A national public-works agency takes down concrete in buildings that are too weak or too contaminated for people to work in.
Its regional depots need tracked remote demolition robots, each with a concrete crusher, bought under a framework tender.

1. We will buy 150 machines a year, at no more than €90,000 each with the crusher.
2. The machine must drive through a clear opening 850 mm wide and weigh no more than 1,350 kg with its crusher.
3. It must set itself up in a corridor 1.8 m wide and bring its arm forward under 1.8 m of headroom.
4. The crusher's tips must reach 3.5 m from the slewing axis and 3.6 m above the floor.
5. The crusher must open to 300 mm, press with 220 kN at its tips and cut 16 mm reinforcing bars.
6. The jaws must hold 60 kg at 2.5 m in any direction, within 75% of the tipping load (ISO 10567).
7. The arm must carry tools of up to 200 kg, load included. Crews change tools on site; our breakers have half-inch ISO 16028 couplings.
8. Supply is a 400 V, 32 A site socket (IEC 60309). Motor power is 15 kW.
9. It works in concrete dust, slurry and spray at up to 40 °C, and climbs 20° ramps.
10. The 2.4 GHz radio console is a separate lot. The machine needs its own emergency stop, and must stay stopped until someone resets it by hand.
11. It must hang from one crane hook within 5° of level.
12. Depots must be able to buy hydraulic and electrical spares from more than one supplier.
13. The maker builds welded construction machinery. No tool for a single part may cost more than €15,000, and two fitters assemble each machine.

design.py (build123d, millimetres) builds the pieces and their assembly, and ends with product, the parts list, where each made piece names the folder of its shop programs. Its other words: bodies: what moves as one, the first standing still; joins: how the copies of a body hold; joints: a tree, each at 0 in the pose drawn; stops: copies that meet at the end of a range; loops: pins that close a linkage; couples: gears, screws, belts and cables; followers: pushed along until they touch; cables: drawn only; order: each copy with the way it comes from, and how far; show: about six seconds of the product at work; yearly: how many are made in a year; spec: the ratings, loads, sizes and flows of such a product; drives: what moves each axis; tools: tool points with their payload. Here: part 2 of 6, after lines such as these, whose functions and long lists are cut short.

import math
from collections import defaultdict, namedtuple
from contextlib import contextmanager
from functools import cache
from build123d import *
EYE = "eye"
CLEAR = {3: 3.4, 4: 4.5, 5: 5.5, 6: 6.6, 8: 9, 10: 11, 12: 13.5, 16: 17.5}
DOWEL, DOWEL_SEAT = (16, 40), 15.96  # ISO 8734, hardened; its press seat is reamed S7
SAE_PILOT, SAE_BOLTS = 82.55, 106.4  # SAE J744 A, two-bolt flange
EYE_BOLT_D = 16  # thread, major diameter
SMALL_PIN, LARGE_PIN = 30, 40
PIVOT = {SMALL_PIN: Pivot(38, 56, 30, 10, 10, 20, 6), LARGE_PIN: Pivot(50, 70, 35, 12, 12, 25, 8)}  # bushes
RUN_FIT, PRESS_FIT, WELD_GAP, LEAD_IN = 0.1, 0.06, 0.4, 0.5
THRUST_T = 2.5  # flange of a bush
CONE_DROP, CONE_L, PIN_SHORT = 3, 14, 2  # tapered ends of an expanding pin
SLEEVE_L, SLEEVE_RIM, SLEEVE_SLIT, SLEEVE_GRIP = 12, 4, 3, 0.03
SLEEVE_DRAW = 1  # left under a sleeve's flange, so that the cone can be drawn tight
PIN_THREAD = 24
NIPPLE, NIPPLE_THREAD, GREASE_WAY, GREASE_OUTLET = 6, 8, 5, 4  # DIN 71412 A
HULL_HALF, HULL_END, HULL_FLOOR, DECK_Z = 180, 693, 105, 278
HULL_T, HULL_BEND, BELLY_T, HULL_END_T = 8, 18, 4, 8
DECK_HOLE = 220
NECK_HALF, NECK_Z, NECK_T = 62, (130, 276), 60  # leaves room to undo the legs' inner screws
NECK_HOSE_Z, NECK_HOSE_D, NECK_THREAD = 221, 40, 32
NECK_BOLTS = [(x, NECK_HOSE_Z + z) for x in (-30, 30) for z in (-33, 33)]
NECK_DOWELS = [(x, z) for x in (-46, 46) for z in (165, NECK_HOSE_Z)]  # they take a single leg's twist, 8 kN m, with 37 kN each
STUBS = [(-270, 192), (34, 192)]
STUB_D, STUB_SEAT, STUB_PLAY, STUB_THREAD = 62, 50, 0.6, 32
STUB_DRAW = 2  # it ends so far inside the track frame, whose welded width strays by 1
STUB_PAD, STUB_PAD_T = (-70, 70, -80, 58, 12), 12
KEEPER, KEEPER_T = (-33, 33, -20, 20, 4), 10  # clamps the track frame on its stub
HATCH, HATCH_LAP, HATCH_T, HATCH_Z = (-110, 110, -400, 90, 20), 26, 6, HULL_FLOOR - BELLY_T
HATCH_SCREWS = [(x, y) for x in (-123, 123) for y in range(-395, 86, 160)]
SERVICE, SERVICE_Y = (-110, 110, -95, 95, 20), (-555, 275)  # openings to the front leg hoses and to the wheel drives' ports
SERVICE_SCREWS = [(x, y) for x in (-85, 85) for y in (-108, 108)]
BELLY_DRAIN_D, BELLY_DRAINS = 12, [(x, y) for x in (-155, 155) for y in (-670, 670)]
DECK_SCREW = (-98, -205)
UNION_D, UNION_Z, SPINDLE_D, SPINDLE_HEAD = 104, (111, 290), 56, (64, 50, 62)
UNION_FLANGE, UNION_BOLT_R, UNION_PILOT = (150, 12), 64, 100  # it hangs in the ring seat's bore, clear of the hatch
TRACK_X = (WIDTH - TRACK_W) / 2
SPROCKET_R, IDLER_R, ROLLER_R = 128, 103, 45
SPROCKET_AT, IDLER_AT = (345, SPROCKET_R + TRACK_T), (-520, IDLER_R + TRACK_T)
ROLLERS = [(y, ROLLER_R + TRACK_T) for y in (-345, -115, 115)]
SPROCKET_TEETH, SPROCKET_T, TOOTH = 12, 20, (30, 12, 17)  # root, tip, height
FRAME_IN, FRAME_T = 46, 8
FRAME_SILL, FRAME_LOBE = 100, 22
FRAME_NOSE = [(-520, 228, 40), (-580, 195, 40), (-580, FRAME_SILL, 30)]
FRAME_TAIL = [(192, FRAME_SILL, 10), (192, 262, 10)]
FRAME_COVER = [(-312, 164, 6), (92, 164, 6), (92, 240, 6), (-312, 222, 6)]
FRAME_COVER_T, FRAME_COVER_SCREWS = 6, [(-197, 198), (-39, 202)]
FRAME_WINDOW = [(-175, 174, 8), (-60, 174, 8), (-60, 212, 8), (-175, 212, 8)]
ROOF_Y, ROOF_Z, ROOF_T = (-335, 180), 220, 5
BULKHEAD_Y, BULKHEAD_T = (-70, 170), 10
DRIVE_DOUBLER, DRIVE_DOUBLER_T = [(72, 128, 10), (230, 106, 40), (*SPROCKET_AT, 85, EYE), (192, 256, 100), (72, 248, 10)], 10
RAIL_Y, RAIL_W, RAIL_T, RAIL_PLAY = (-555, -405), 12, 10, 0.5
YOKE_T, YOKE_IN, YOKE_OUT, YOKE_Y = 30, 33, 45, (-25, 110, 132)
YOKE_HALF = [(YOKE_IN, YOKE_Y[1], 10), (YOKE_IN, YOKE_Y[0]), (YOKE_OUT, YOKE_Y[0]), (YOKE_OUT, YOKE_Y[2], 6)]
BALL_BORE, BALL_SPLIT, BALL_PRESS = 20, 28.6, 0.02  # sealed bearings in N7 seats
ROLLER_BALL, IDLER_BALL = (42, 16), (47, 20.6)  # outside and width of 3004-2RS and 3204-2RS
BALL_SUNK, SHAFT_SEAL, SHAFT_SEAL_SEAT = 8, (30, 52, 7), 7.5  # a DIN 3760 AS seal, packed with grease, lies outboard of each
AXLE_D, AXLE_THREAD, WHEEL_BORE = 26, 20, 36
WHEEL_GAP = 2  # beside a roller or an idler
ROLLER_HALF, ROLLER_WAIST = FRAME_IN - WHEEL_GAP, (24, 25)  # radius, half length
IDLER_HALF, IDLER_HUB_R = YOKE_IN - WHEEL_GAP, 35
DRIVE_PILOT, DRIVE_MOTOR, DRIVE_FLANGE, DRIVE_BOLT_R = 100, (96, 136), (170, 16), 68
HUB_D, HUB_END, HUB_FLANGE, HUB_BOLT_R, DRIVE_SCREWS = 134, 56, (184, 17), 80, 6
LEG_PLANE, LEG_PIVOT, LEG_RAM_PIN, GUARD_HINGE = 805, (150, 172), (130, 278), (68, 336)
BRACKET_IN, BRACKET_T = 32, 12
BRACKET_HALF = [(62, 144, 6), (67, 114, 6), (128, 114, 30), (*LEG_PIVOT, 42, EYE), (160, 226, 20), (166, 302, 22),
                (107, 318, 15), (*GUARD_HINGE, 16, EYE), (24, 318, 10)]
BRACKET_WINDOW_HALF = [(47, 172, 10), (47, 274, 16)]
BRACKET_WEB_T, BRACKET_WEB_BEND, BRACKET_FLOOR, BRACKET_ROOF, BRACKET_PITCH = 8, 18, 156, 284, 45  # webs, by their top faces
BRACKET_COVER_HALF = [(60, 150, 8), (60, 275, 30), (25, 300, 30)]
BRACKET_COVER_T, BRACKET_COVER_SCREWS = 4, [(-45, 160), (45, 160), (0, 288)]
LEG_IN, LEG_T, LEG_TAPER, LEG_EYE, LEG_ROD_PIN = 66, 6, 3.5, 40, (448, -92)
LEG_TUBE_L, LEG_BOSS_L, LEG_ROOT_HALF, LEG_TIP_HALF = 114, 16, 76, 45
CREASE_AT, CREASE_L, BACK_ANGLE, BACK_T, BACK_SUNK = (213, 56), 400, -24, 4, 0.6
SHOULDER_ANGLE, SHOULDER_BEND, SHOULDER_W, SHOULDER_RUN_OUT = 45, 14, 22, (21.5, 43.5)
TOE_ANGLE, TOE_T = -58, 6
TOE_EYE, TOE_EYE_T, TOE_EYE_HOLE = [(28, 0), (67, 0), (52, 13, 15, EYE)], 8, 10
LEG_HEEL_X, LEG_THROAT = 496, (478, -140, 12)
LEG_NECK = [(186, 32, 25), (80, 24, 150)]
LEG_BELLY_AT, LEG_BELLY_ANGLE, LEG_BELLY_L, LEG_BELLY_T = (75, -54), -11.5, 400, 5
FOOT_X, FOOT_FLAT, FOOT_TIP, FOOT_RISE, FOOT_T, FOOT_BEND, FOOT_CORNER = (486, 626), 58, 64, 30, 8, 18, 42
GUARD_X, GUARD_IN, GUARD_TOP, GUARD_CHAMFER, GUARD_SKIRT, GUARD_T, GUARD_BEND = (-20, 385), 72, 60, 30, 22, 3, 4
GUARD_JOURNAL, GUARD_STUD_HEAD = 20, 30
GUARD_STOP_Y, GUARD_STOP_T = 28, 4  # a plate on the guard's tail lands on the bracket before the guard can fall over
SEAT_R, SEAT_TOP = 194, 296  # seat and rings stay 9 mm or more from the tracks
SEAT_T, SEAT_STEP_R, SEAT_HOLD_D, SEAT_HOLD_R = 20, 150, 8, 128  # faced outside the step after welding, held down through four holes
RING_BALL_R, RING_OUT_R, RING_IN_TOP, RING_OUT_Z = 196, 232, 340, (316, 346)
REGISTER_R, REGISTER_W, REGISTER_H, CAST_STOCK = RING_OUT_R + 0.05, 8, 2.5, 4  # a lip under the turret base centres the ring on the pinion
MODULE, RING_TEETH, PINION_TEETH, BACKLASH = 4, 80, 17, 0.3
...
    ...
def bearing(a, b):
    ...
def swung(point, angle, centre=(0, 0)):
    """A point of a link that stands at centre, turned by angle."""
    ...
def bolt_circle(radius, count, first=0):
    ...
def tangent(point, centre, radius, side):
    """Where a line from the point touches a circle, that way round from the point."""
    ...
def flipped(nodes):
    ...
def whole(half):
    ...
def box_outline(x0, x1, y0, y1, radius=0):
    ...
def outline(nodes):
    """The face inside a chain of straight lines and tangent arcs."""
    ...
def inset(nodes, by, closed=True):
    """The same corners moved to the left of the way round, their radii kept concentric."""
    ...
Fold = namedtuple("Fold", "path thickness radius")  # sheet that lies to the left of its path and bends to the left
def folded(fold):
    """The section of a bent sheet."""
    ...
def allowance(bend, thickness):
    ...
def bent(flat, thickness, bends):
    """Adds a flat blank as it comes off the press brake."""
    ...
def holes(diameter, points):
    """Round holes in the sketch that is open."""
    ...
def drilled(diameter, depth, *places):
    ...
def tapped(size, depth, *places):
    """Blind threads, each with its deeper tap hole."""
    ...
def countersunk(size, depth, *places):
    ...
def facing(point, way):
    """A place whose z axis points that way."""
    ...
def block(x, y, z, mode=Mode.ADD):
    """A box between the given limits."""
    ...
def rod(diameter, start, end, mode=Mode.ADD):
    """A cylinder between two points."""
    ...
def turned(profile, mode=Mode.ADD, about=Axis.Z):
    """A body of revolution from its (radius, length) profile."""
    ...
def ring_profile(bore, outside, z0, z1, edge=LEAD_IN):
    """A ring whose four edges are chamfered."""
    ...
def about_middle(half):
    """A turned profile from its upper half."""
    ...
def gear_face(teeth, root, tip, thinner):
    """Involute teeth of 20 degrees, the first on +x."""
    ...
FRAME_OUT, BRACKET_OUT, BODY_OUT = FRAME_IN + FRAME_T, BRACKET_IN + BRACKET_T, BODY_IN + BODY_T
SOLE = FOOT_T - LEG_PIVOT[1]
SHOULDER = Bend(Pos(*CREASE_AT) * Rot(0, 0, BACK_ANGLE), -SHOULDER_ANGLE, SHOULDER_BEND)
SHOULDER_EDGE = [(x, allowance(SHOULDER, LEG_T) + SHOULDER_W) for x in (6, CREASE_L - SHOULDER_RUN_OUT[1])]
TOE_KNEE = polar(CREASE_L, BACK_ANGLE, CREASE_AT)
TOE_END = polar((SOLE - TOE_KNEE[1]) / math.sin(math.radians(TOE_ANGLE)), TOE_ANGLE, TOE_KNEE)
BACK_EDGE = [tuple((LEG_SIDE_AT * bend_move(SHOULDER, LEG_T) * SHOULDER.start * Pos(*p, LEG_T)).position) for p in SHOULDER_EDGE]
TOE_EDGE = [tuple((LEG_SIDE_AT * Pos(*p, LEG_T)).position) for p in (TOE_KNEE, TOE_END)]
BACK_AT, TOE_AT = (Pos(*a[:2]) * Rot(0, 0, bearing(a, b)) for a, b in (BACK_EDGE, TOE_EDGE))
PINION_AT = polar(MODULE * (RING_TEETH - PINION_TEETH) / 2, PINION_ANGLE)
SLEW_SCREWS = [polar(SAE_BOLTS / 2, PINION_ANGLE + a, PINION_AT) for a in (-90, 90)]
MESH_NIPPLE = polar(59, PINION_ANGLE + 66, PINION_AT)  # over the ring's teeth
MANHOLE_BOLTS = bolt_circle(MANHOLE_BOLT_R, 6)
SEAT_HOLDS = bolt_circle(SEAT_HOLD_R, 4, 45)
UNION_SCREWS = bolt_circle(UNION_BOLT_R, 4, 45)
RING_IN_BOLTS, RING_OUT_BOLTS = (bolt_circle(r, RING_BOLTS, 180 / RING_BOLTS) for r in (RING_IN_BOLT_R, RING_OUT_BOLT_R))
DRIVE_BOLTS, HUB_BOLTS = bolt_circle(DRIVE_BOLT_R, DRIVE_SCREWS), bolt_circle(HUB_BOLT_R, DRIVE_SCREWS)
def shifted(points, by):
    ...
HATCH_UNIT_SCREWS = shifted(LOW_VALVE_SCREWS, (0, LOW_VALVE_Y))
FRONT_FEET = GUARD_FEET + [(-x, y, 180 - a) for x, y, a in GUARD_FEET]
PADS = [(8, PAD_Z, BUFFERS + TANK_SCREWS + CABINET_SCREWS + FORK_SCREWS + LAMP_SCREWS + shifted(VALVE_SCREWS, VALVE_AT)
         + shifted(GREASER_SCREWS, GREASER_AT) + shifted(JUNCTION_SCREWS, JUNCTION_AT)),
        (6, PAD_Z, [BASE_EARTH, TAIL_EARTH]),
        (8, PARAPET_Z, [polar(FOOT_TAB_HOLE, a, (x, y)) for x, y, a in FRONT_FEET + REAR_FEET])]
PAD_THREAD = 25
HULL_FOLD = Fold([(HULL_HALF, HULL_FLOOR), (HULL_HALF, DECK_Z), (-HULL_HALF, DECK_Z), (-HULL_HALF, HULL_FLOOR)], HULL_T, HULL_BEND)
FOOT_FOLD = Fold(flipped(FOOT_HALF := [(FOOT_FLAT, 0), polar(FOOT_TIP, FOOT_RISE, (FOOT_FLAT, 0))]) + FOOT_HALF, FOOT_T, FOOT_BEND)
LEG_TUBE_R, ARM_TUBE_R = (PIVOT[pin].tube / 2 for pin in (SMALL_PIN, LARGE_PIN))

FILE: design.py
ROOF_FOOT = swung((LEG_TUBE_R, -BRACKET_WEB_T / 2), 180 - BRACKET_PITCH, LEG_PIVOT)
ROOF_KNEE = polar((BRACKET_ROOF - ROOF_FOOT[1]) / math.sin(math.radians(BRACKET_PITCH)), 180 - BRACKET_PITCH, ROOF_FOOT)
BRACKET_FOLD = Fold(whole([ROOF_FOOT, ROOF_KNEE]), BRACKET_WEB_T, BRACKET_WEB_BEND)
GUARD_INSIDE = whole([(GUARD_IN, -GUARD_SKIRT), (GUARD_IN, GUARD_TOP - GUARD_CHAMFER), (GUARD_IN - GUARD_CHAMFER, GUARD_TOP)])
GUARD_FOLD = Fold([p[:2] for p in inset(GUARD_INSIDE, -GUARD_T, closed=False)], GUARD_T, GUARD_BEND)
ARM1_FRONT = (math.sqrt(ARM_TUBE_R ** 2 - (ARM1_FRONT_Y + WEB_T) ** 2), ARM1_NOTCH[1], ARM1_FRONT_Y)
ARM1_FOLD = Fold([tangent(ARM1_BACK[0], (ARM1_L, 0), ARM_TUBE_R + WEB_T, -1), *ARM1_BACK, tangent(ARM1_BACK[1], (0, 0), ARM_TUBE_R + WEB_T, 1)],
                 WEB_T, WEB_BEND)
THROAT_L = (ARM1_THROAT[1] - ARM1_FRONT_Y - WEB_T * (1 + math.cos(math.radians(THROAT_ANGLE)))) / math.sin(math.radians(THROAT_ANGLE))
THROAT_FOLD = Fold([polar(ARM_TUBE_R, THROAT_SEAM, (ARM1_L, 0)), ARM1_THROAT, polar(-THROAT_L, THROAT_ANGLE, ARM1_THROAT)], WEB_T, WEB_BEND)
ARM2_FOLD = Fold(ARM2_BACK, WEB_T, WEB_BEND)
LEFT_GUARD_FOLD, RIGHT_GUARD_FOLD, REAR_FOLD = (Fold(p, PANEL_T, SHEET_BEND) for p in (FRONT_GUARD, flipped(FRONT_GUARD), REAR_PANEL))
TANK_FRONT_FOLD = Fold([(TANK_X[0], TANK_Y[0]), (TANK_X[1], TANK_Y[0]), (TANK_X[1], TANK_Y[1] - TANK_T)], TANK_T, SHEET_BEND)
TANK_REAR_FOLD = Fold([(TANK_X[1], TANK_Y[1]), (TANK_X[0], TANK_Y[1]), (TANK_X[0], TANK_Y[0] + TANK_T)], TANK_T, SHEET_BEND)
CABINET_FOLD = Fold([p[:2] for p in box_outline(*CABINET_X, *CABINET_Y)], CABINET_T, SHEET_BEND)
DOOR_X, DOOR_Y = CABINET_X[0] - 2 * DOOR_T, (CABINET_Y[0] - DOOR_T, CABINET_Y[1] + DOOR_T)
DOOR_FOLD = Fold([(DOOR_X + DOOR_LAP, DOOR_Y[1]), (DOOR_X, DOOR_Y[1]), (DOOR_X, DOOR_Y[0]), (DOOR_X + DOOR_LAP, DOOR_Y[0])], DOOR_T, DOOR_T)
WALL_Z = PAD_Z + FLOOR_T  # foot of the tank's and the cabinet's walls


# ======== Pivots
def make_pin(diameter, width):
    """Expanding pin for a fork of that width."""
    r, end = (diameter - RUN_FIT) / 2, width / 2 + SLEEVE_DRAW - PIN_SHORT
    with BuildPart() as pin:
        turned(about_middle([(r, end - CONE_L), (r - CONE_DROP, end), (0, end)]))
        tapped(PIVOT[diameter].screw, PIN_THREAD, *(facing((0, 0, s * end), (0, 0, s)) for s in (-1, 1)))
    return pin.part


def make_pin_sleeve(diameter):
    """Slit cone sleeve: its screw, M10 at 30 N m or M12 at 45, draws it onto the pin's taper until it fills the lug."""
    outside, small = (diameter + SLEEVE_GRIP) / 2, (diameter - RUN_FIT) / 2 - CONE_DROP
    mouth = small + CONE_DROP * (SLEEVE_L - PIN_SHORT) / CONE_L
    hole, rim, flange = CLEAR[PIVOT[diameter].screw] / 2, diameter / 2 + SLEEVE_RIM, PIVOT[diameter].flange
    with BuildPart() as sleeve:
        turned([(mouth, -SLEEVE_L), (outside - 0.3, -SLEEVE_L), (outside, 1 - SLEEVE_L), (outside, 0), (rim, 0), (rim, flange - 1),
                (rim - 1, flange), (hole, flange), (hole, 0), (small, 0), (small, -PIN_SHORT)])
        block((-rim, rim), (-SLEEVE_SLIT / 2, SLEEVE_SLIT / 2), (-SLEEVE_L, -SLEEVE_SLIT), CUT)
    return sleeve.part


def flanged_bush(bore, seat, length, flange, stock=0):
    inside, outside, rim = bore / 2 - stock, (seat + PRESS_FIT) / 2 + stock, seat / 2 + 6
    with BuildPart() as bush:
        turned([(inside, -length), (outside - LEAD_IN, -length), (outside, 2 - length), (outside, 0), (rim, 0), (rim, flange),
                (bore / 2 + 1, flange), (inside, flange - 1 - stock)])
    return bush.part


def make_bush(diameter):
    """Hard-drawn CuSn8, greased."""
    return flanged_bush(diameter, PIVOT[diameter].seat, PIVOT[diameter].bush, THRUST_T)


def make_pivot_tube(diameter, length):
    """Carries two bushes; the room between them holds grease."""
    with BuildPart() as tube:
        turned(ring_profile(PIVOT[diameter].seat, PIVOT[diameter].tube, -length / 2, length / 2))
        rod(NIPPLE, (0, 0, 0), (PIVOT[diameter].tube, 0, 0), CUT)
    return tube.part


def make_boss(diameter):
    with BuildPart() as boss:
        turned(ring_profile(diameter, PIVOT[diameter].tube, 0, PIVOT[diameter].boss, 1))
    return boss.part


def plate(nodes, thickness, bores=(), windows=()):
    """A flat piece: its outline, holes as (diameter, places), and windows."""
    with BuildPart() as piece:
        with BuildSketch():
            add(outline(nodes))
            for diameter, places in bores:
                holes(diameter, places)
            for window in windows:
                add(outline(window), mode=CUT)
        extrude(amount=thickness)
    return piece.part


def disc(diameter, thickness, bores):
    with BuildPart() as piece:
        with BuildSketch():
            Circle(diameter / 2)
            for bore, places in bores:
                holes(bore, places)
        extrude(amount=thickness)
    return piece.part


def two_flats(diameter, flats):
    """A circle with flats to both sides of x."""
    with BuildSketch(mode=Mode.PRIVATE) as face:
        Circle(diameter / 2)
        Rectangle(diameter, flats, mode=Mode.INTERSECT)
    return face.sketch


def tube_hole(diameter):
    return PIVOT[diameter].tube + WELD_GAP


# ======== Hull
def make_hull():
    notch = DRIVE_MOTOR[0] / 2 + 4
    with BuildPart() as hull:
        extrude(folded(HULL_FOLD), HULL_END, both=True)  # y up, z forward
        drilled(DECK_HOLE, HULL_T, facing((0, DECK_Z, 0), (0, 1, 0)))
        drilled(CLEAR[8], HULL_T, *(facing((x, DECK_Z, y), (0, 1, 0)) for x, y in SEAT_HOLDS))
        drilled(8, HULL_T, facing((DECK_SCREW[0], DECK_Z, -DECK_SCREW[1]), (0, 1, 0)))
        with BuildSketch(Plane((0, 0, 0), x_dir=(0, 0, -1), z_dir=(1, 0, 0))):
            with Locations(*STUBS):
                Circle((STUB_SEAT + WELD_GAP) / 2)
            add(outline([(SPROCKET_AT[0] - notch, 0), (SPROCKET_AT[0] + notch, 0), (*SPROCKET_AT, notch, EYE)]))
        extrude(amount=HULL_HALF, both=True, mode=CUT)
    return hull.part


def service_screws():
    return [p for y in SERVICE_Y for p in shifted(SERVICE_SCREWS, (0, y))]


def make_belly():
    return plate(box_outline(3 - HULL_HALF, HULL_HALF - 3, -HULL_END, HULL_END), BELLY_T,
                 [(CLEAR[8], HATCH_SCREWS + service_screws()), (BELLY_DRAIN_D, BELLY_DRAINS)],
                 [box_outline(*HATCH), *(shifted(box_outline(*SERVICE), (0, y)) for y in SERVICE_Y)])


def make_service_cover():
    return plate(inset(box_outline(*SERVICE), -HATCH_LAP), BELLY_T, [(CLEAR[8], SERVICE_SCREWS)])


def make_hatch():
    """The chassis valve comes out downward on it, once its hoses are undone; the rotary union is reached through the opening."""
    return plate(inset(box_outline(*HATCH), -HATCH_LAP), HATCH_T, [(CLEAR[8], HATCH_SCREWS + HATCH_UNIT_SCREWS)])


def make_hull_end():
    return plate(whole([(HULL_HALF, HULL_FLOOR - BELLY_T, 4), (HULL_HALF, DECK_Z, HULL_BEND + HULL_T)]), HULL_END_T,
                 [(NECK_HOSE_D, [(0, NECK_HOSE_Z)])])


def make_neck():
    blank = plate(box_outline(-NECK_HALF, NECK_HALF, *NECK_Z, 12), NECK_T, [(NECK_HOSE_D, [(0, NECK_HOSE_Z)]), (DOWEL_SEAT, NECK_DOWELS)])
    with BuildPart() as neck:
        add(blank)
        tapped(16, NECK_THREAD, *((*p, NECK_T) for p in NECK_BOLTS))
    return neck.part

def make_ring_seat():
    blank = disc(2 * SEAT_R, SEAT_T, [(UNION_PILOT, [(0, 0)]), (8, UNION_SCREWS), (12, RING_IN_BOLTS), (SEAT_HOLD_D, SEAT_HOLDS)])
    with BuildPart() as seat:
        add(blank)
        turned(box_outline(SEAT_STEP_R, SEAT_R, SEAT_TOP - DECK_Z, SEAT_T), CUT)
    return seat.part


def make_stub():
    """Welded through the hull's side and a pad; the track frame slides onto it up to the shoulder."""
    shoulder, seat, journal = TRACK_X - FRAME_OUT - HULL_HALF, STUB_SEAT / 2, (STUB_SEAT - STUB_PLAY) / 2
    root, end = -HULL_T - STUB_PAD_T, shoulder + 2 * FRAME_OUT - STUB_DRAW
    with BuildPart() as stub:
        turned([(0, root), (seat - 1, root), (seat, root + 1), (seat, 0), (STUB_D / 2, 0), (STUB_D / 2, shoulder),
                (journal, shoulder), (journal, end - 1), (journal - 1, end), (0, end)])
        tapped(16, STUB_THREAD, (0, 0, end))
    return stub.part


def make_stub_pad():
    return plate(box_outline(*STUB_PAD), STUB_PAD_T, [(STUB_SEAT + WELD_GAP, [(0, 0)])])


# ======== Track frames
def frame_outline(tail):
    sill = [node for y, z in ROLLERS for node in ((y - 42, FRAME_SILL, 12), (y, z, FRAME_LOBE, EYE), (y + 42, FRAME_SILL, 12))]
    return FRAME_NOSE + sill + tail


def make_frame_outer():
    return plate(frame_outline(FRAME_TAIL), FRAME_T, [(STUB_SEAT, STUBS), (CLEAR[10], ROLLERS), (8, FRAME_COVER_SCREWS)], [FRAME_WINDOW])


def make_frame_inner():
    tail = [(230, FRAME_SILL, 40), (*SPROCKET_AT, DRIVE_FLANGE[0] / 2 + 5, EYE), (*FRAME_TAIL[1][:2], 100)]
    return plate(frame_outline(tail), FRAME_T,
                 [(STUB_SEAT, STUBS), (CLEAR[10], ROLLERS + shifted(DRIVE_BOLTS, SPROCKET_AT)), (DRIVE_PILOT + 0.4, [SPROCKET_AT])])


def make_frame_roof():
    return plate(box_outline(-FRAME_IN, FRAME_IN, *ROOF_Y), ROOF_T)


def make_bulkhead():
    return plate(box_outline(-FRAME_IN, FRAME_IN, FRAME_SILL + 4, ROOF_Z), BULKHEAD_T, [(CLEAR[16], [(0, IDLER_AT[1])])])


def make_rail():
    return plate(box_outline(-RAIL_W / 2, RAIL_W / 2, *RAIL_Y), RAIL_T)


def make_drive_doubler():
    return plate(DRIVE_DOUBLER, DRIVE_DOUBLER_T, [(CLEAR[10], shifted(DRIVE_BOLTS, SPROCKET_AT)), (DRIVE_PILOT + 0.4, [SPROCKET_AT])])


def make_keeper():
    return plate(box_outline(*KEEPER), KEEPER_T, [(CLEAR[16], [(0, 0)])])


def make_frame_cover():
    """It comes off past the keepers, which stay tight."""
    return plate(FRAME_COVER, FRAME_COVER_T, [(CLEAR[8], FRAME_COVER_SCREWS)], [shifted(inset(box_outline(*KEEPER), -1), at) for at in STUBS])


def make_yoke():
    """Carries the idler's axle and slides between the rails."""
    _, throat, back = YOKE_Y
    with BuildPart() as yoke:
        extrude(outline(whole(YOKE_HALF)), YOKE_T / 2, both=True)
        countersunk(10, YOKE_OUT - YOKE_IN, *(facing((s * YOKE_OUT, 0, 0), (s, 0, 0)) for s in (-1, 1)))
        drilled(16, back - throat, facing((0, back, 0), (0, 1, 0)))
    return yoke.part


def bearing_shoulder(half, ball):
    return half - BALL_SUNK - ball[1]


def bearing_seat(half, ball):
    """The seats of a shaft seal and of the bearing behind it."""
    seal, floor = SHAFT_SEAL[1] / 2, half - SHAFT_SEAL_SEAT
    seat, shoulder = (ball[0] - BALL_PRESS) / 2, bearing_shoulder(half, ball)
    return [(seal + LEAD_IN, half), (seal, half - LEAD_IN), (seal, floor), (seat + LEAD_IN, floor), (seat, floor - LEAD_IN), (seat, shoulder),
            (WHEEL_BORE / 2, shoulder)]


def make_roller():
    """Two treads; the track's horns pass through the waist."""
    with BuildPart() as roller:
        turned(about_middle([ROLLER_WAIST, (ROLLER_R, ROLLER_WAIST[1]), (ROLLER_R, ROLLER_HALF - 2), (ROLLER_R - 2, ROLLER_HALF),
                             *bearing_seat(ROLLER_HALF, ROLLER_BALL)]))
    return roller.part


def make_idler_hub():
    with BuildPart() as hub:
        turned(about_middle([(IDLER_HUB_R, IDLER_HALF - 1), (IDLER_HUB_R - 1, IDLER_HALF), *bearing_seat(IDLER_HALF, IDLER_BALL)]))
    return hub.part


def make_idler():
    """Runs between the track's horns."""
    with BuildPart() as idler:
        with BuildSketch():
            Circle(IDLER_R)
            holes(2 * IDLER_HUB_R + WELD_GAP, [(0, 0)])
            holes(30, bolt_circle((IDLER_R + IDLER_HUB_R) / 2, 6))
        extrude(amount=SPROCKET_T)
    return idler.part


def axle(half, shoulder):
    seat = BALL_BORE / 2 + 0.005
    with BuildPart() as shaft:
        turned(about_middle([(AXLE_D / 2, shoulder), (seat, shoulder), (seat, half - 1), (seat - LEAD_IN, half), (0, half)]))
        tapped(10, AXLE_THREAD, *(facing((0, 0, s * half), (0, 0, s)) for s in (-1, 1)))
    return shaft.part


def make_roller_axle():
    return axle(FRAME_IN, bearing_shoulder(ROLLER_HALF, ROLLER_BALL))


def make_idler_axle():
    return axle(YOKE_IN, bearing_shoulder(IDLER_HALF, IDLER_BALL))


def make_seal_sleeve(stock=0):
    """Fills the room from a bearing's inner ring to frame or yoke, and so holds the wheel sideways; the seal runs on its ground outside."""
    with BuildPart() as sleeve:
        turned(ring_profile(BALL_BORE + RUN_FIT / 2 - 2 * stock, SHAFT_SEAL[0] + 2 * stock, 0, BALL_SUNK + WHEEL_GAP, 1 + stock))
    return sleeve.part


def make_sprocket():
    root, tip, height = TOOTH
    with BuildPart() as sprocket:
        with BuildSketch():
            Circle(SPROCKET_R)
            with PolarLocations(SPROCKET_R, SPROCKET_TEETH):
                add(outline([(-2, -root / 2), (height, -tip / 2, 4), (height, tip / 2, 4), (-2, root / 2)]))
            holes(HUB_D + 0.4, [(0, 0)])
            holes(CLEAR[10], HUB_BOLTS)
        extrude(amount=SPROCKET_T)
    return sprocket.part


# ======== Legs
def bracket_plate(bores, windows=()):
    pins = [(tube_hole(SMALL_PIN), whole([LEG_PIVOT])), (SMALL_PIN, whole([LEG_RAM_PIN])), (10, whole([GUARD_HINGE]))]
    return plate(whole(BRACKET_HALF), BRACKET_T, pins + bores, windows)


def make_bracket_face():
    return bracket_plate([(6, BRACKET_COVER_SCREWS)], [whole(BRACKET_WINDOW_HALF)])


def make_bracket_back():
    return bracket_plate([(CLEAR[16], NECK_BOLTS), (DOWEL[0], NECK_DOWELS), (NECK_HOSE_D, [(0, NECK_HOSE_Z)])])


def make_bracket_floor():
    """With the roof it closes the two plates to a box, from one pivot tube to the other."""
    half = LEG_PIVOT[0] - math.sqrt(LEG_TUBE_R ** 2 - (LEG_PIVOT[1] - BRACKET_FLOOR) ** 2)
    return plate(box_outline(-half, half, -BRACKET_IN, BRACKET_IN), BRACKET_WEB_T, [(BELLY_DRAIN_D, [(0, 0)])])


def make_bracket_roof():
    """The leg hoses come up through its hole."""
    with BuildPart() as roof:
        extrude(folded(BRACKET_FOLD), BRACKET_IN, both=True)
        drilled(NECK_HOSE_D, BRACKET_WEB_T, facing((0, BRACKET_ROOF, 0), (0, 1, 0)))
    return roof.part


def make_bracket_cover():
    return plate(whole(BRACKET_COVER_HALF), BRACKET_COVER_T, [(CLEAR[6], BRACKET_COVER_SCREWS)])


def make_leg_side_a():
    """Its upper edge is bent inward as a shoulder, which runs out at the toe."""
    taper = math.radians(LEG_TAPER)
    shoulder = [(CREASE_L - SHOULDER_RUN_OUT[0], allowance(SHOULDER, LEG_T)), *reversed(SHOULDER_EDGE)]
    flat = outline([(0, 0, LEG_EYE, EYE), LEG_THROAT, (LEG_HEEL_X, SOLE), TOE_END, TOE_KNEE, *(swung(p, BACK_ANGLE, CREASE_AT) for p in shoulder),
                    CREASE_AT, *LEG_NECK])
    with BuildPart() as side:
        bent(flat, LEG_T, [SHOULDER])
        drilled(tube_hole(SMALL_PIN) + 0.1, LEG_T, *((x / math.cos(taper) - LEG_T / 2 * math.tan(taper), y, LEG_T) for x, y in ((0, 0), LEG_ROD_PIN)))
    return side.part


def make_leg_side_b():
    return mirrored(make_leg_side_a(), Plane.YZ)


def make_leg_boss():
    return spacer(SMALL_PIN, PIVOT[SMALL_PIN].tube, LEG_BOSS_L)


def between_sides(frame, corners):
    """The outline of a plate that reaches from corners of one leg side to the same corners of the other."""
    places = [(frame.inverse() * Pos(*p)).position for p in corners]
    return [(p.X, -p.Z) for p in places] + [(p.X, p.Z) for p in reversed(places)]


def make_leg_back():
    """Lies between the shoulders, whose edges form the weld grooves."""
    groove = LEG_T * math.sin(math.radians(SHOULDER_ANGLE)) + 0.05
    return plate(between_sides(BACK_AT, [(x, y, z - groove) for x, y, z in BACK_EDGE]), BACK_T)


def make_leg_toe():
    return plate(between_sides(TOE_AT, BACK_EDGE[1:] + TOE_EDGE), TOE_T)


def make_toe_eye():
    return plate(TOE_EYE, TOE_EYE_T, [(TOE_EYE_HOLE, [TOE_EYE[-1][:2]])])


def make_leg_belly():
    root, tip = (LEG_IN - x * math.tan(math.radians(LEG_TAPER)) - 0.1 for x, _ in (LEG_BELLY_AT, polar(LEG_BELLY_L, LEG_BELLY_ANGLE, LEG_BELLY_AT)))
    return plate([(0, -root), (LEG_BELLY_L, -tip), (LEG_BELLY_L, tip), (0, root)], LEG_BELLY_T)


def make_foot():
    """A ski with both tips turned up and rounded."""
    width = FOOT_X[1] - FOOT_X[0]
    with BuildPart() as foot:
        extrude(folded(FOOT_FOLD), width)
        tips = foot.edges().filter_by(GeomType.LINE).filter_by(lambda e: abs(e.length - FOOT_T) < 0.01)
        fillet(tips, FOOT_CORNER)
    return foot.part


def make_leg_guard():
    with BuildPart() as guard:
        extrude(Plane.XY.offset(GUARD_X[0]) * folded(GUARD_FOLD), GUARD_X[1] - GUARD_X[0])
        rod(GUARD_JOURNAL + 0.4, (-2 * GUARD_IN, 0, 0), (2 * GUARD_IN, 0, 0), CUT)
    return guard.part


def make_guard_stop():
    return plate(box_outline(-BRACKET_OUT, BRACKET_OUT, GUARD_STOP_Y, GUARD_TOP + GUARD_T - 1, 2), GUARD_STOP_T)


def make_guard_stud():
    journal, head = GUARD_JOURNAL / 2, GUARD_STUD_HEAD / 2
    length, hole = GUARD_IN + GUARD_T + 0.5 - BRACKET_OUT, CLEAR[10] / 2
    with BuildPart() as stud:
        turned([(hole, 0), (journal - LEAD_IN, 0), (journal, LEAD_IN), (journal, length), (head, length), (head, length + 2), (head - 1, length + 3),
                (hole, length + 3)])
    return stud.part


# ======== Turret
def drafted(nodes, z0, z1, draft, mode=Mode.ADD):
    """A prism on its outline at z0, which narrows upward, or widens if the draft is negative."""
    if draft < 0:
        top = Plane.XY.offset(z1) * outline(inset(nodes, (z1 - z0) * math.tan(math.radians(draft))))
        return add(Solid.extrude_taper(-top, (0, 0, z0 - z1), -draft), mode=mode)
    return add(Solid.extrude_taper(Plane.XY.offset(z0) * outline(nodes), (0, 0, z1 - z0), draft), mode=mode)


def pad(diameter, top):
    """A cast boss on the base's floor, with draft and a root fillet."""
    root = diameter / 2 + (top - FLOOR_Z) * math.tan(math.radians(DRAFT))
    with BuildPart() as boss:
        turned([(0, FLOOR_Z - 2), (root + CAST_FILLET + 1, FLOOR_Z - 2), (root + CAST_FILLET + 1, FLOOR_Z - 0.2), (root, FLOOR_Z - 0.2, CAST_FILLET),
                (diameter / 2, top), (0, top)])
    return boss.part


@cache
def base_windows():
    """The lamp openings, and the corner windows that take lashing straps."""
    a, b = BASE_HALF[:2]
    corner = Plane(((a[0] + b[0]) / 2, (a[1] + b[1]) / 2, CORNER_WINDOW_Z), x_dir=(b[0] - a[0], b[1] - a[1], 0), z_dir=(b[1] - a[1], a[0] - b[0], 0))
    with BuildPart() as windows:
        with BuildSketch(Plane.XZ.offset(-a[1])):
            with Locations(LAMP_AT):
                RectangleRounded(*LAMP_WINDOW)
        with BuildSketch(corner):
            RectangleRounded(*CORNER_WINDOW)
        extrude(amount=32, both=True)
        mirror(about=Plane.YZ)
    return windows.part


def tail_wedge(z):
    """What lies under the lifted tail, seen from the side."""
    return Plane.YZ * outline([(TAIL_Y, z), polar(300, 0, (TAIL_Y, z)), polar(300, TAIL_RISE, (TAIL_Y, z))])


def base_casting(stock=0, columns=PARAPET_Z):
    """The base as cast, with that much stock on its pads and its columns that high, before the windows are cored."""
    parapet = [(*p, 20) for p in FRONT_GUARD[2:4]] + [(PANEL_X, PARAPET_END, 6)]
    rim = [(-500, RIM_Z - 1), (RIM_RAMP[0], RIM_Z - 1, 200), (RIM_RAMP[1], PARAPET_Z - 1, 200), (700, PARAPET_Z - 1), (700, 600), (-500, 600)]
    floor = [(-500, BASE_Z), (700, BASE_Z), polar(300, TAIL_RISE, (TAIL_Y, FLOOR_Z)), (TAIL_Y, FLOOR_Z, 100), (-500, FLOOR_Z)]
    with BuildPart() as room:
        drafted(whole(BASE_ROOM_HALF), FLOOR_Z - 1, PARAPET_Z + 10, -DRAFT)
        extrude(Plane.YZ * outline(floor), 400, both=True, mode=CUT)
        fillet([e for e in room.edges() if e.bounding_box().max.Z < RIM_Z and e.bounding_box().size.X < 600], CAST_FILLET)
    with BuildPart() as lugs:
        extrude(ARM_VIEW * outline(LUG), 2 * LUG_X[1], both=True)
        crest = ARM_FOOT[1] + LUG_EYE + 5
        lean = (crest - FLOOR_Z) * math.tan(math.radians(1.1))
        half, toe = (LUG_X[1] - LUG_X[0]) / 2, CAST_FILLET + 1
        wedge = shifted(whole([(half + toe, BASE_Z), (half + toe, FLOOR_Z - 0.2), (half, FLOOR_Z - 0.2, CAST_FILLET), (half - lean, crest)]),
                        (sum(LUG_X) / 2, 0))
        extrude(Plane.XZ * outline(wedge), 600, both=True, mode=Mode.INTERSECT)
        mirror(about=Plane.YZ)
    with BuildPart() as bumpers:
        for low, high in BUMPER_Z:
            extrude(Plane.XY.offset(low) * outline(BUMPER), high - low)
        fillet(bumpers.edges().filter_by(Plane.XY), 5)
        mirror(about=Plane.YZ)
    with BuildPart() as base:
        drafted(whole(BASE_HALF), BASE_Z, PARAPET_Z + 10, DRAFT)
        extrude(Plane.YZ * outline(rim), 400, both=True, mode=CUT)
        fillet([e for e in base.edges() if e.bounding_box().min.Z > FLOOR_Z and e.bounding_box().size.X < 600], 3)
        drafted(whole(parapet), RIM_Z - 2, PARAPET_Z - 1, DRAFT)
        add(bumpers.part)
        add(room.part, mode=CUT)
        gate = [(LUG_X[0] + 10, FLOOR_Z), (LUG_X[0] + 14, RIM_Z - 1), (FRONT_GUARD[0][0], RIM_Z - 1, CAST_FILLET),
                (FRONT_GUARD[0][0] + 2, PARAPET_Z + 10)]
        extrude(Plane.XZ.offset(400) * outline(whole(gate)), 100, mode=CUT)  # the arm's foot and its hoses pass here
        drafted(box_outline(-LUG_FACE, LUG_FACE, *SILL_Y), FLOOR_Z - 1, SILL_Z, DRAFT)
        drafted(box_outline(*CURB), FLOOR_Z - 1, CURB_Z, DRAFT)
        add(lugs.part)
        root = PAD_D / 2 + (PARAPET_Z - FLOOR_Z) * math.tan(math.radians(DRAFT))
        for *at, inward in FRONT_FEET + REAR_FEET:  # columns in the wall, under the panels' feet
            column = [swung((-4, -root), inward, at), (*polar(FOOT_TAB_HOLE, inward, at), root, EYE), swung((-4, root), inward, at)]
            drafted(column, FLOOR_Z - 2, columns, DRAFT)
        for size, top, places in PADS[:-1]:
            boss = pad(PAD_D, top + stock)
            with Locations(*places, *([CABINET_REST] if (size, top) == (8, PAD_Z) else [])):
                add(boss)
        boss = pad(SAE_BOLTS + 28, PAD_Z + stock)
        with Locations(PINION_AT):
            add(boss)
        extrude(tail_wedge(BASE_Z), 400, both=True, mode=CUT)
        with Locations((*PINION_AT, BASE_Z)):
            Cone(SAE_PILOT / 2 - 6, SAE_PILOT / 2 - 4, 50, align=LOW, mode=CUT)
        low, lip = RING_OUT_Z[1] - CAST_STOCK, REGISTER_R + REGISTER_W
        turned([(RING_BALL_R + 1, low), (lip, low), (lip + 1, BASE_Z + 1), (RING_BALL_R, BASE_Z + 1)])
        turned([(0, BASE_Z), (BASE_HOLE / 2, BASE_Z), (BASE_HOLE / 2 + 1, CURB_Z + 1), (0, CURB_Z + 1)], CUT)
    return base.part


def cable_anchor():
    """Square to the tail's drafted face, where a column backs it."""
    x, z = ANCHOR_AT
    y = BASE_HALF[-1][1] - (z - BASE_Z) * math.tan(math.radians(DRAFT))
    return Location(Plane((x, y, z), x_dir=(-1, 0, 0), z_dir=(0, *polar(1, DRAFT))))


def make_turret_base():
    casting, windows = base_casting(), base_windows()
    with BuildPart() as base:
        add(casting)
        add(windows, mode=CUT)
        drilled(2 * REGISTER_R, 10, (0, 0, RING_OUT_Z[1]))
        drilled(2 * (REGISTER_R + REGISTER_W + 2), 10, (0, 0, RING_OUT_Z[1] - REGISTER_H))
        for near, far, low in LUG_FACINGS:
            extrude(Plane.XY.offset(low) * outline(box_outline(-LUG_FACE, LUG_FACE, -far, -near, LUG_RUN_OUT)), 200, mode=CUT)
        with BuildSketch(Plane((-GATE_FLAT - 8, 0, BASE_Z))):
            SlotCenterToCenter(GATE[0] + 16, 16, 90)
        extrude(amount=GATE[1] + 2, mode=CUT)
        for forward, z in (ARM_FOOT, RAM1_BASE):
            rod(LARGE_PIN, (-LUG_X[1], -forward, z), (LUG_X[1], -forward, z), CUT)
        drilled(CLEAR[12], 30, *((x, y, FLOOR_Z) for x, y in RING_OUT_BOLTS))
        drilled(SPOT_FACE, 30, *((x, y, FLOOR_Z + 29) for x, y in RING_OUT_BOLTS))
        drilled(DRAIN_D, FLOOR_Z - BASE_Z, *((x, y, FLOOR_Z) for x, y in DRAINS))
        drilled(SAE_PILOT, 50, (*PINION_AT, PAD_Z))
        drilled(SUMP_HOLE, FLOOR_Z - BASE_Z, (*SUMP_AT, FLOOR_Z))
        drilled(GREASE_WAY, PAD_Z - BASE_Z, (*MESH_NIPPLE, PAD_Z))
        drilled(NIPPLE, NIPPLE_THREAD, (*MESH_NIPPLE, PAD_Z))
        tapped(10, PAD_THREAD, *((x, y, PAD_Z) for x, y in SLEW_SCREWS))
        tapped(EYE_BOLT_D, ANCHOR_THREAD, cable_anchor())
        for size, top, places in PADS:
            tapped(size, PAD_THREAD, *((x, y, top) for x, y in places))
    return base.part


def spline_face(play=0):
    count, minor, major, width = SPLINE
    with BuildSketch(mode=Mode.PRIVATE) as face:
        with PolarLocations(major / 2, count):
            Rectangle(major / 2, width - play)
        Circle(major / 2 - 5 * play, mode=Mode.INTERSECT)
        Circle((minor - play) / 2)
    return face.sketch


def make_slew_pinion():
    """Case-hardened; its splines carry 550 N m at 100 MPa."""
    pitch = MODULE * PINION_TEETH / 2
    with BuildPart() as pinion:
        extrude(gear_face(PINION_TEETH, pitch - 1.25 * MODULE, pitch + MODULE, BACKLASH), PINION_W, dir=(0, 0, 1))
        fillet(pinion.edges().filter_by(Axis.Z).group_by(lambda e: round(math.hypot(e.center().X, e.center().Y), 2))[0], 0.35 * MODULE)
        extrude(spline_face(), PINION_W, mode=CUT)
    return pinion.part


def make_pinion_washer():
    return disc(*PINION_WASHER, [(CLEAR[8], [(0, 0)])])


def round_spindle(play):
    return whole([(SPINDLE_HEAD[0] / 2 + play, s * (SPINDLE_HEAD[1] / 2 + play)) for s in (-1, 1)])


def make_union_fork():
    """A torque arm that floats with the rotary union's spindle: one sleeve drives it by a radial slot, and both hold it down on its seal."""
    driven, free = FORK_SCREWS
    with BuildPart() as fork:
        with BuildSketch():
            add(outline(whole([(FORK_HALF, free[1] - FORK_RIM, 10), (FORK_HALF, FORK_HALF, 30)])))
            add(outline(round_spindle(FORK_PLAY)), mode=CUT)
            holes(FORK_SLEEVE + 2 * FORK_FLOAT, [free])
            with Locations(driven):
                SlotCenterToCenter(2 * FORK_FLOAT, FORK_SLEEVE + FORK_PLAY, bearing((0, 0), driven), mode=CUT)
        extrude(amount=FORK_T)
    return fork.part


def make_fork_sleeve():
    """Its screw clamps it to the base, and leaves the fork free under its flange."""
    r, rim, hole, length = FORK_SLEEVE / 2, FORK_FLANGE[0] / 2, CLEAR[8] / 2, FORK_T + FORK_LIFT
    top = length + FORK_FLANGE[1]
    with BuildPart() as sleeve:
        turned([(hole, 0), (r - LEAD_IN, 0), (r, LEAD_IN), (r, length), (rim, length), (rim, top - LEAD_IN), (rim - LEAD_IN, top), (hole, top)])
    return sleeve.part

def make_union_seal():
    """Self-adhesive closed-cell foam, which the fork squeezes by a third."""
    return plate(box_outline(-FORK_HALF, FORK_HALF, -FORK_HALF, FORK_HALF, FORK_HALF - 3), UNION_SEAL_T, windows=[round_spindle(0)])


def make_motor_rail():
    length, width, thickness = MOTOR_RAIL
    return plate(box_outline(-length / 2, length / 2, -width / 2, width / 2, 10), thickness,
                 [(CLEAR[8], whole([(BUFFER_SPAN / 2, 0)])), (CLEAR[10], whole([(MOTOR_FEET[0] / 2, 0)]))])


def make_tank_floor():
    return plate(box_outline(TANK_X[0] - 4, TANK_X[1] + 4, TANK_Y[0] - 32, TANK_Y[1] + 32, 8), FLOOR_T,
                 [(CLEAR[8], TANK_SCREWS), (SOCKET_D + WELD_GAP, [SUMP_AT])])


def make_tank_front():
    with BuildPart() as wall:
        extrude(Plane.XY.offset(WALL_Z) * folded(TANK_FRONT_FOLD), TANK_TOP - WALL_Z)
        drilled(SUCTION_D + WELD_GAP, TANK_T, facing((TANK_PORT[0], TANK_Y[0], TANK_PORT[1]), (0, -1, 0)))
    return wall.part


def make_tank_rear():
    with BuildPart() as wall:
        extrude(Plane.XY.offset(WALL_Z) * folded(TANK_REAR_FOLD), TANK_TOP - WALL_Z)
        drilled(SOCKET_D + WELD_GAP, TANK_T, *(facing((TANK_X[0], *p), (-1, 0, 0)) for p in TANK_DRAINS + [SIGHT_AT]))
    return wall.part


def make_tank_lid():
    return plate(box_outline(*TANK_X, *TANK_Y, SHEET_BEND + TANK_T), TANK_LID_T,
                 [(FILTER_HOLE, [FILTER_AT]), (8, shifted(FILTER_SCREWS, FILTER_AT)), (SOCKET_D + WELD_GAP, [BREATHER_AT, LEVEL_AT]),
                  (MANHOLE_D, [MANHOLE_AT]), (6, shifted(MANHOLE_BOLTS, MANHOLE_AT))])


def make_cleaning_cover():
    return disc(*MANHOLE_COVER, [(CLEAR[6], MANHOLE_BOLTS)])


def make_tank_gasket():
    return disc(MANHOLE_COVER[0], GASKET_T, [(CLEAR[6], MANHOLE_BOLTS), (MANHOLE_D, [(0, 0)])])


def make_tank_socket():
    """Weld socket, M20 x 1.5, for sight glass, breather, level switch, drain studs and drain plug."""
    r = SOCKET_D / 2
    with BuildPart() as socket:
        turned([(10, -TANK_T), (r - LEAD_IN, -TANK_T), (r, LEAD_IN - TANK_T), (r, 0), (r + 3, 0), (r + 3, SOCKET_H - 1), (r + 2, SOCKET_H),
                (10, SOCKET_H)])
    return socket.part


def make_suction_pipe():
    """Bore 28: the pump's 52 l/min flow at 1.4 m/s."""
    reach = SUCTION_BEND + SUCTION_LEG
    with BuildPart() as pipe:
        with BuildLine():
            FilletPolyline((0, reach), (0, 0), (-reach, 0), radius=SUCTION_BEND)
        with BuildSketch(Plane.XZ.offset(-reach)):
            Circle(SUCTION_D / 2)
            Circle(SUCTION_D / 2 - SUCTION_T, mode=CUT)
        sweep()
    return pipe.part


def on_gear_plate(y, z):
    return Location(Plane((GEAR_X, y, z), x_dir=(0, -1, 0), z_dir=(-1, 0, 0)))


def gear_screws(height):
    return [(0, -height / 2 - 6), (0, height / 2 + 6)]


def door_screws(proud):
    return [facing((DOOR_SCREW_X, y + s * proud, z), (0, s, 0)) for y, s in zip(CABINET_Y, (-1, 1)) for z in DOOR_SCREW_Z]


def make_cabinet():
    with BuildPart() as cabinet:
        extrude(Plane.XY.offset(WALL_Z) * folded(CABINET_FOLD), CABINET_TOP - WALL_Z)
        drilled(CLEAR[5], CABINET_T, *door_screws(0))
        drilled(LARGE_GLAND + 0.4, CABINET_T, *(facing((x, CABINET_Y[1], z), (0, 1, 0)) for x, z in GLANDS))
        with BuildSketch(Plane.YZ.offset(CABINET_X[1])), Locations(SINK_AT):
            RectangleRounded(SINK_W + 2 * SINK_SEAM, SINK_L + 2 * SINK_SEAM, SINK_SEAM)
        extrude(amount=-CABINET_T, mode=CUT)
    return cabinet.part


def between_walls(low, high, clear=0):
    return box_outline(CABINET_Y[0] + CABINET_T + clear, CABINET_Y[1] - CABINET_T - clear, low, high)


def make_gear_plate():
    """Welded tight all round the window."""
    screws = [p for y, z, _, height, _ in SWITCHGEAR.values() for p in shifted(gear_screws(height), (y, z))] + shifted(SINK_SCREWS, SINK_AT)
    return plate(between_walls(*GEAR_Z, SHEET_BEND + 1), GEAR_T, [(4, screws), (3, shifted(BOARD_HOLES, BOARD_AT)), (CLEAR[6], [CABINET_EARTH])])


def sink_screws():
    return [facing((x, SINK_BASE, z), (0, 1, 0)) for x, z in SINK_SCREWS]


def make_heat_sink():
    """Bedded in thermal paste on the bare gear plate. In the fan's draught the sealed cabinet sheds about 3.7 W/K: 55 W warm it by 15 K."""
    with BuildPart() as sink:
        with BuildSketch():
            add(outline(box_outline(-SINK_W / 2, SINK_W / 2, 0, SINK_BASE)))
            with GridLocations(FIN_PITCH, 0, FIN_COUNT, 1):
                add(outline(whole([(FIN_ROOT / 2, SINK_BASE), (FIN_TIP / 2, SINK_BASE + FIN_H)])))
        extrude(amount=SINK_L / 2, both=True)
        drilled(CLEAR[4], SINK_BASE, *sink_screws())
    return sink.part


def make_door_frame():
    """The land for the door's seal."""
    return plate(between_walls(WALL_Z, CABINET_TOP), CABINET_T, windows=[inset(box_outline(*CABINET_Y, WALL_Z, CABINET_TOP), SEAL_W)])


def make_radio_pad():
    width, length, _ = RADIO
    return plate(whole([(width / 2, s * (length / 2 + 14), 4) for s in (-1, 1)]), RADIO_PAD_T, [(4, gear_screws(length))])


def make_cabinet_floor():
    return plate(box_outline(DOOR_X, CABINET_X[1] + 30, DOOR_Y[0] - 2, CABINET_Y[1] + 30, 6), FLOOR_T,
                 [(CLEAR[8], CABINET_SCREWS), (CLEAR[6], [FLOOR_EARTH])])


def make_cabinet_roof():
    """Flush with the walls, so that the door lifts off past it."""
    (door, back), (front, rear), corner = CABINET_X, CABINET_Y, SHEET_BEND + CABINET_T
    return plate([(door, front), (back, front, corner), (back, rear, corner), (door, rear)], CABINET_T, [(SMALL_GLAND + 0.4, [RADIO_GLAND])])


def make_cabinet_door():
    with BuildPart() as door:
        extrude(Plane.XY.offset(WALL_Z + 1) * folded(DOOR_FOLD), CABINET_TOP - WALL_Z - 2)
        drilled(CLEAR[5], DOOR_T, *door_screws(DOOR_T))
    return door.part


def make_door_seal():
    """Closed-cell foam, which the door squeezes by a third."""
    frame = box_outline(*CABINET_Y, WALL_Z, CABINET_TOP)
    return plate(frame, SEAL_T, windows=[inset(frame, SEAL_W)])


def make_controller_board():
    pegs = [swung((x, SOCKET_PEG), turn, at) for k, (at, turn) in enumerate(BOARD_SOCKETS) for x in ([0] if k else [-PEG_SPREAD, PEG_SPREAD])]
    return plate(box_outline(-BOARD[0] / 2, BOARD[0] / 2, -BOARD[1] / 2, BOARD[1] / 2), BOARD_T, [(3.2, BOARD_HOLES), (3, pegs)])


def make_left_guard():
    with BuildPart() as guard:
        extrude(Plane.XY.offset(PARAPET_Z) * folded(LEFT_GUARD_FOLD), HOOD_Z - PARAPET_Z)
        drilled(CLEAR[6], PANEL_T, *(facing((PANEL_X, *p), (1, 0, 0)) for p in SIDE_SCREWS_FRONT))
        with BuildSketch(Plane.YZ.offset(PANEL_X)), Locations(GUARD_WINDOW_AT):
            RectangleRounded(*GUARD_WINDOW)
        extrude(amount=-PANEL_T, mode=CUT)
    return guard.part


def mirrored(part, plane):
    with BuildPart() as other:
        add(mirror(part, plane, mode=Mode.PRIVATE))
    return other.part


def make_right_guard():
    return mirrored(make_left_guard(), Plane.YZ)


def rear_face(at):
    return Location(Plane((at[0], PANEL_REAR, at[1]), x_dir=(-1, 0, 0), z_dir=(0, 1, 0)))


def corner_face(s, z):
    """A place in the middle of the rear panel's left or right corner, z outward."""
    a, b = REAR_PANEL[1:3]
    x, y = polar(math.dist(a, b) / 2, bearing(a, b), a)
    return Location(Plane((s * x, y, z), x_dir=(b[0] - a[0], s * (b[1] - a[1]), 0), z_dir=(s * (b[1] - a[1]), a[0] - b[0], 0)))


def make_rear_panel():
    with BuildPart() as panel:
        extrude(Plane.XY.offset(PARAPET_Z) * folded(REAR_FOLD), HOOD_REAR_Z - 1 - PARAPET_Z)
        with BuildSketch(Plane.XZ.offset(-PANEL_REAR)):
            with Locations(*((VENT_X, z) for z in VENT_Z)):
                SlotOverall(*VENT)
            with Locations(COOLER_AT), GridLocations(*GRILLE_PITCH, *GRILLE_COUNT):
                SlotOverall(*GRILLE)
        extrude(amount=PANEL_T, mode=CUT)
        drilled(CLEAR[6], PANEL_T, *(facing((s * PANEL_X, *p), (s, 0, 0)) for s in (-1, 1) for p in SIDE_SCREWS_REAR))
        drilled(UNIT_HOLE, PANEL_T, *(corner_face(s, z) for _, s, z in CORNER_UNITS))
        for diameter, at in ((INLET_HOLE, MAINS_AT), (12, ISOLATOR_AT)):
            drilled(diameter, PANEL_T, rear_face(at))
        for size, at, screws in ((4, ISOLATOR_AT, ISOLATOR_SCREWS), (5, MAINS_AT, INLET_SCREWS), (5, MAINS_BOX_AT, MAINS_BOX_SCREWS),
                                 (8, COOLER_AT, COOLER_SCREWS), (6, EARTH_BAR_AT, EARTH_WAYS.values())):
            drilled(CLEAR[size], PANEL_T, *(rear_face(at) * Pos(*p) for p in screws))
    return panel.part


def make_earth_bar():
    return plate(whole([(EARTH_BAR[0] / 2, s * EARTH_BAR[1] / 2) for s in (-1, 1)]), EARTH_BAR[2], [(CLEAR[6], EARTH_WAYS.values())])


def make_panel_foot():
    length, width, thickness = FOOT_TAB
    return plate([(0, -width / 2), (length, -width / 2, 8), (length, width / 2, 8), (0, width / 2)], thickness, [(CLEAR[8], [(FOOT_TAB_HOLE, 0)])])


def make_hood_tab():
    width, height, thickness = HOOD_TAB
    return plate(whole([(width / 2, 0), (width / 2, height, 8)]), thickness, [(6, [(0, height - 12)])])


@cache
def hood_form(under):
    """The hood as a solid, that far under its outer face: a crowned top, round shoulders and the arm's slot."""
    skirt, lean = 20, math.tan(math.radians(HOOD_DRAFT))
    low, top = HOOD_Z - skirt, HOOD_CROWN[1] + 5
    with BuildPart() as form:
        drafted(inset(whole(HOOD_HALF), under - skirt * lean), low, top, HOOD_DRAFT)
        with Locations(Location((0, HOOD_CROWN[0], HOOD_CROWN[1] - HOOD_CROWN_R), (0, 90, 0))):
            Sphere(HOOD_CROWN_R - under, mode=Mode.INTERSECT)
        fillet(form.faces().filter_by(GeomType.SPHERE).edges(), HOOD_SHOULDER - under)
        drafted(inset(whole(HOOD_SLOT), skirt * lean - under), low, top, -HOOD_DRAFT, CUT)
        rim = form.edges(Select.LAST).sort_by(Axis.Y)[-1]  # the blend runs on round the slot
        fillet(rim, HOOD_SLOT_EDGE - under)
        split(bisect_by=Plane.XY.offset(HOOD_TOP - under), keep=Keep.BOTTOM)
    return form.part


def hood_waste():
    """What is trimmed off under the hood's edge, seen from the side."""
    return [(-500, HOOD_Z - 40), (660, HOOD_Z - 40), (660, HOOD_REAR_Z), *reversed(HOOD_ARCH), (-500, HOOD_Z)]


def hood_tabs():
    """Where the tabs stand against the inside of the hood's skirt: y up along it, z outward."""
    lean, rise = math.radians(HOOD_DRAFT), HOOD_REAR_Z - 1 - HOOD_Z
    rear = HOOD_HALF[-1][1] - HOOD_T - rise * math.tan(lean)
    places = [Plane((x, rear, HOOD_Z + rise), x_dir=(-1, 0, 0), z_dir=(0, math.cos(lean), math.sin(lean))) for x in HOOD_TAB_X]
    places += [Plane((s * (HOOD_SLOT_HALF + HOOD_T), HOOD_TAB_Y, HOOD_Z), x_dir=(0, -s, 0), z_dir=(-s * math.cos(lean), 0, math.sin(lean)))
               for s in (1, -1)]
    return [Location(p) * Pos(0, HOOD_TAB[2] * math.tan(lean)) for p in places]


def hood_screws():
    return [p * Pos(0, HOOD_TAB[1] - 12, HOOD_T) for p in hood_tabs()]


def make_hood():
    outside, inside = hood_form(0), hood_form(HOOD_T)
    with BuildPart() as hood:
        add(outside)
        extrude(Plane.YZ * outline(hood_waste()), 400, both=True, mode=CUT)
        add(inside, mode=CUT)
        drilled(CLEAR[6], HOOD_T + 2, *(p * Pos(0, 0, 1) for p in hood_screws()))
    return hood.part


def side_form(under):
    """The side cover as a solid, that far under its outer face: a raised rim round a sunk panel."""
    skirt, lean = 4, math.tan(math.radians(SIDE_DRAFT))
    across = under / math.cos(math.radians(SIDE_DRAFT))
    with BuildPart() as form:
        drafted(inset(SIDE_COVER, across - skirt * lean), -skirt, SIDE_DEPTH - under, SIDE_DRAFT)
        drafted(inset(SIDE_RECESS, under * lean - across), SIDE_T - under, SIDE_DEPTH + 1, -SIDE_DRAFT, CUT)
        fillet(form.edges().group_by(Axis.Z)[-1], SIDE_EDGE + 1 - under)
        fillet(form.faces().filter_by(Plane.XY).sort_by(Axis.Z)[1].edges(), SIDE_EDGE - 2 + under)
    return form.part


def make_left_cover():
    outside, inside = side_form(0), side_form(SIDE_T)
    with BuildPart() as cover:
        add(outside)
        split(bisect_by=Plane.XY)
        add(inside, mode=CUT)
        drilled(CLEAR[6], SIDE_T + 2, *((*p, SIDE_T + 1) for p in SIDE_SCREWS_FRONT + SIDE_SCREWS_REAR))
    return cover.part


def make_right_cover():
    return mirrored(make_left_cover(), Plane.YZ)


# ======== Arms
def clamp_screws(at=(0, 0), angle=0):
    return [polar(CLAMP[1] / 2 - 9, angle + a, at) for a in (-90, 90)]


def arm_web(span, half):
    return plate(box_outline(*span[:2], -half, half), WEB_T)


def arm1_side(screws):
    return plate(ARM1_SIDE, ARM1_T, [(tube_hole(LARGE_PIN), [(0, 0), (ARM1_L, 0)]), (LARGE_PIN, [RAM2_BASE, RAM1_HEAD]), *screws])


def make_arm_1_left():
    return arm1_side([(6, clamp_screws(ARM1_CLAMP))])


def make_arm_1_right():
    return arm1_side([])


def make_arm_1_front():
    start, (bottom, end, width), (vent, vent_at) = ARM1_FRONT[0], ARM1_NOTCH, ARM1_VENT
    return plate([(start, -ARM1_IN), (end, -ARM1_IN), (end, -width / 2 - 4), (bottom, -width / 2 + 4, 28), (bottom, width / 2 - 4, 28),
                  (end, width / 2 + 4), (end, ARM1_IN), (start, ARM1_IN)], WEB_T, [(vent, [(vent_at, 0)])])


def bent_web(fold, half):
    with BuildPart() as web:
        extrude(folded(fold), half, both=True)
    return web.part


def make_arm_1_back():
    """Runs from tube to tube, so that the slew's 2500 N m twist a closed box: 0.3 degrees, and 110 MPa at most."""
    return bent_web(ARM1_FOLD, ARM1_IN)


def make_arm_1_throat():
    """Shuts the box behind the front web's notch."""
    return bent_web(THROAT_FOLD, ARM1_IN)


def arm2_side(screws):
    return plate(ARM2_SIDE, ARM2_T, [(LARGE_PIN, [(0, 0), (ARM2_L, 0)]), *screws])


def make_arm_2_left():
    return arm2_side([(6, clamp_screws(ARM2_CLAMP, ARM2_CLAMP_ANGLE) + [p for at in MANIFOLDS for p in shifted(MANIFOLD_SCREWS, at)])])


def make_arm_2_right():
    return arm2_side([(6, shifted(MANIFOLD_SCREWS, MANIFOLDS[1]))])


def make_arm_2_back():
    return bent_web(ARM2_FOLD, ARM2_IN)


def make_lifting_eye():
    """With the arm folded it stands over the machine's centre of mass, and is welded to the back and both sides of arm 2."""
    return plate([(-ARM2_IN, 0), (ARM2_IN, 0), (ARM2_IN, LIFT_FOOT), (0, LIFT_RISE, LIFT_R, EYE), (-ARM2_IN, LIFT_FOOT)], LIFT_T,
                 [(LIFT_HOLE, [(0, LIFT_RISE)])])


def make_arm_2_belly():
    return arm_web(ARM2_BELLY, ARM2_IN)


def make_arm_2_lug():
    """Fillet-welded to the belly and to its side plate, which takes the cylinders' thrust from it."""
    return plate(ARM2_LUG, ARM2_LUG_T, [(LARGE_PIN, [RAM2_HEAD, RAM3_BASE])])


def make_arm_3_side():
    return plate(ARM3_SIDE, ARM3_T, [(tube_hole(LARGE_PIN), [(0, 0)]), (tube_hole(SMALL_PIN), [LINK_PIVOT, (ARM3_L, 0)]),
                                     (LARGE_PIN, [RAM3_HEAD]), (SMALL_PIN, [RAM4_BASE])])


def make_arm_3_back():
    return arm_web(ARM3_BACK, ARM3_IN)


def make_arm_3_belly():
    return arm_web(ARM3_BELLY, ARM3_IN)


def make_side_link():
    return plate(SIDE_LINK, LINK_T, [(SMALL_PIN, [(0, 0), (LINK_L, 0), RAM4_HEAD])])


def make_push_link(bevel=PUSH_BEVEL):
    """The waisted web between the link's two tubes."""
    with BuildPart() as web:
        extrude(outline(PUSH_WEB), PUSH_W)
        if bevel:
            chamfer(web.edges().filter_by(Plane.XY), bevel)
        drilled(tube_hole(SMALL_PIN), PUSH_W, (0, 0, PUSH_W), (PUSH_L, 0, PUSH_W))
    return web.part


def make_holder_cheek():
    return plate([(0, 0, HOLDER_EYE, EYE), (HOLDER_L, 0, HOLDER_EYE, EYE)], LINK_T,
                 [(SMALL_PIN, [(0, 0), (HOLDER_L, 0)]), (LOCK_D, [(HOLDER_L / 2, 0)])])


def spacer(bore, outside, length):
    with BuildPart() as ring:
        turned(ring_profile(bore, outside, 0, length, 1))
    return ring.part


def make_holder_tube():
    return spacer(LOCK_D, LOCK_TUBE_D, 2 * LINK_IN)
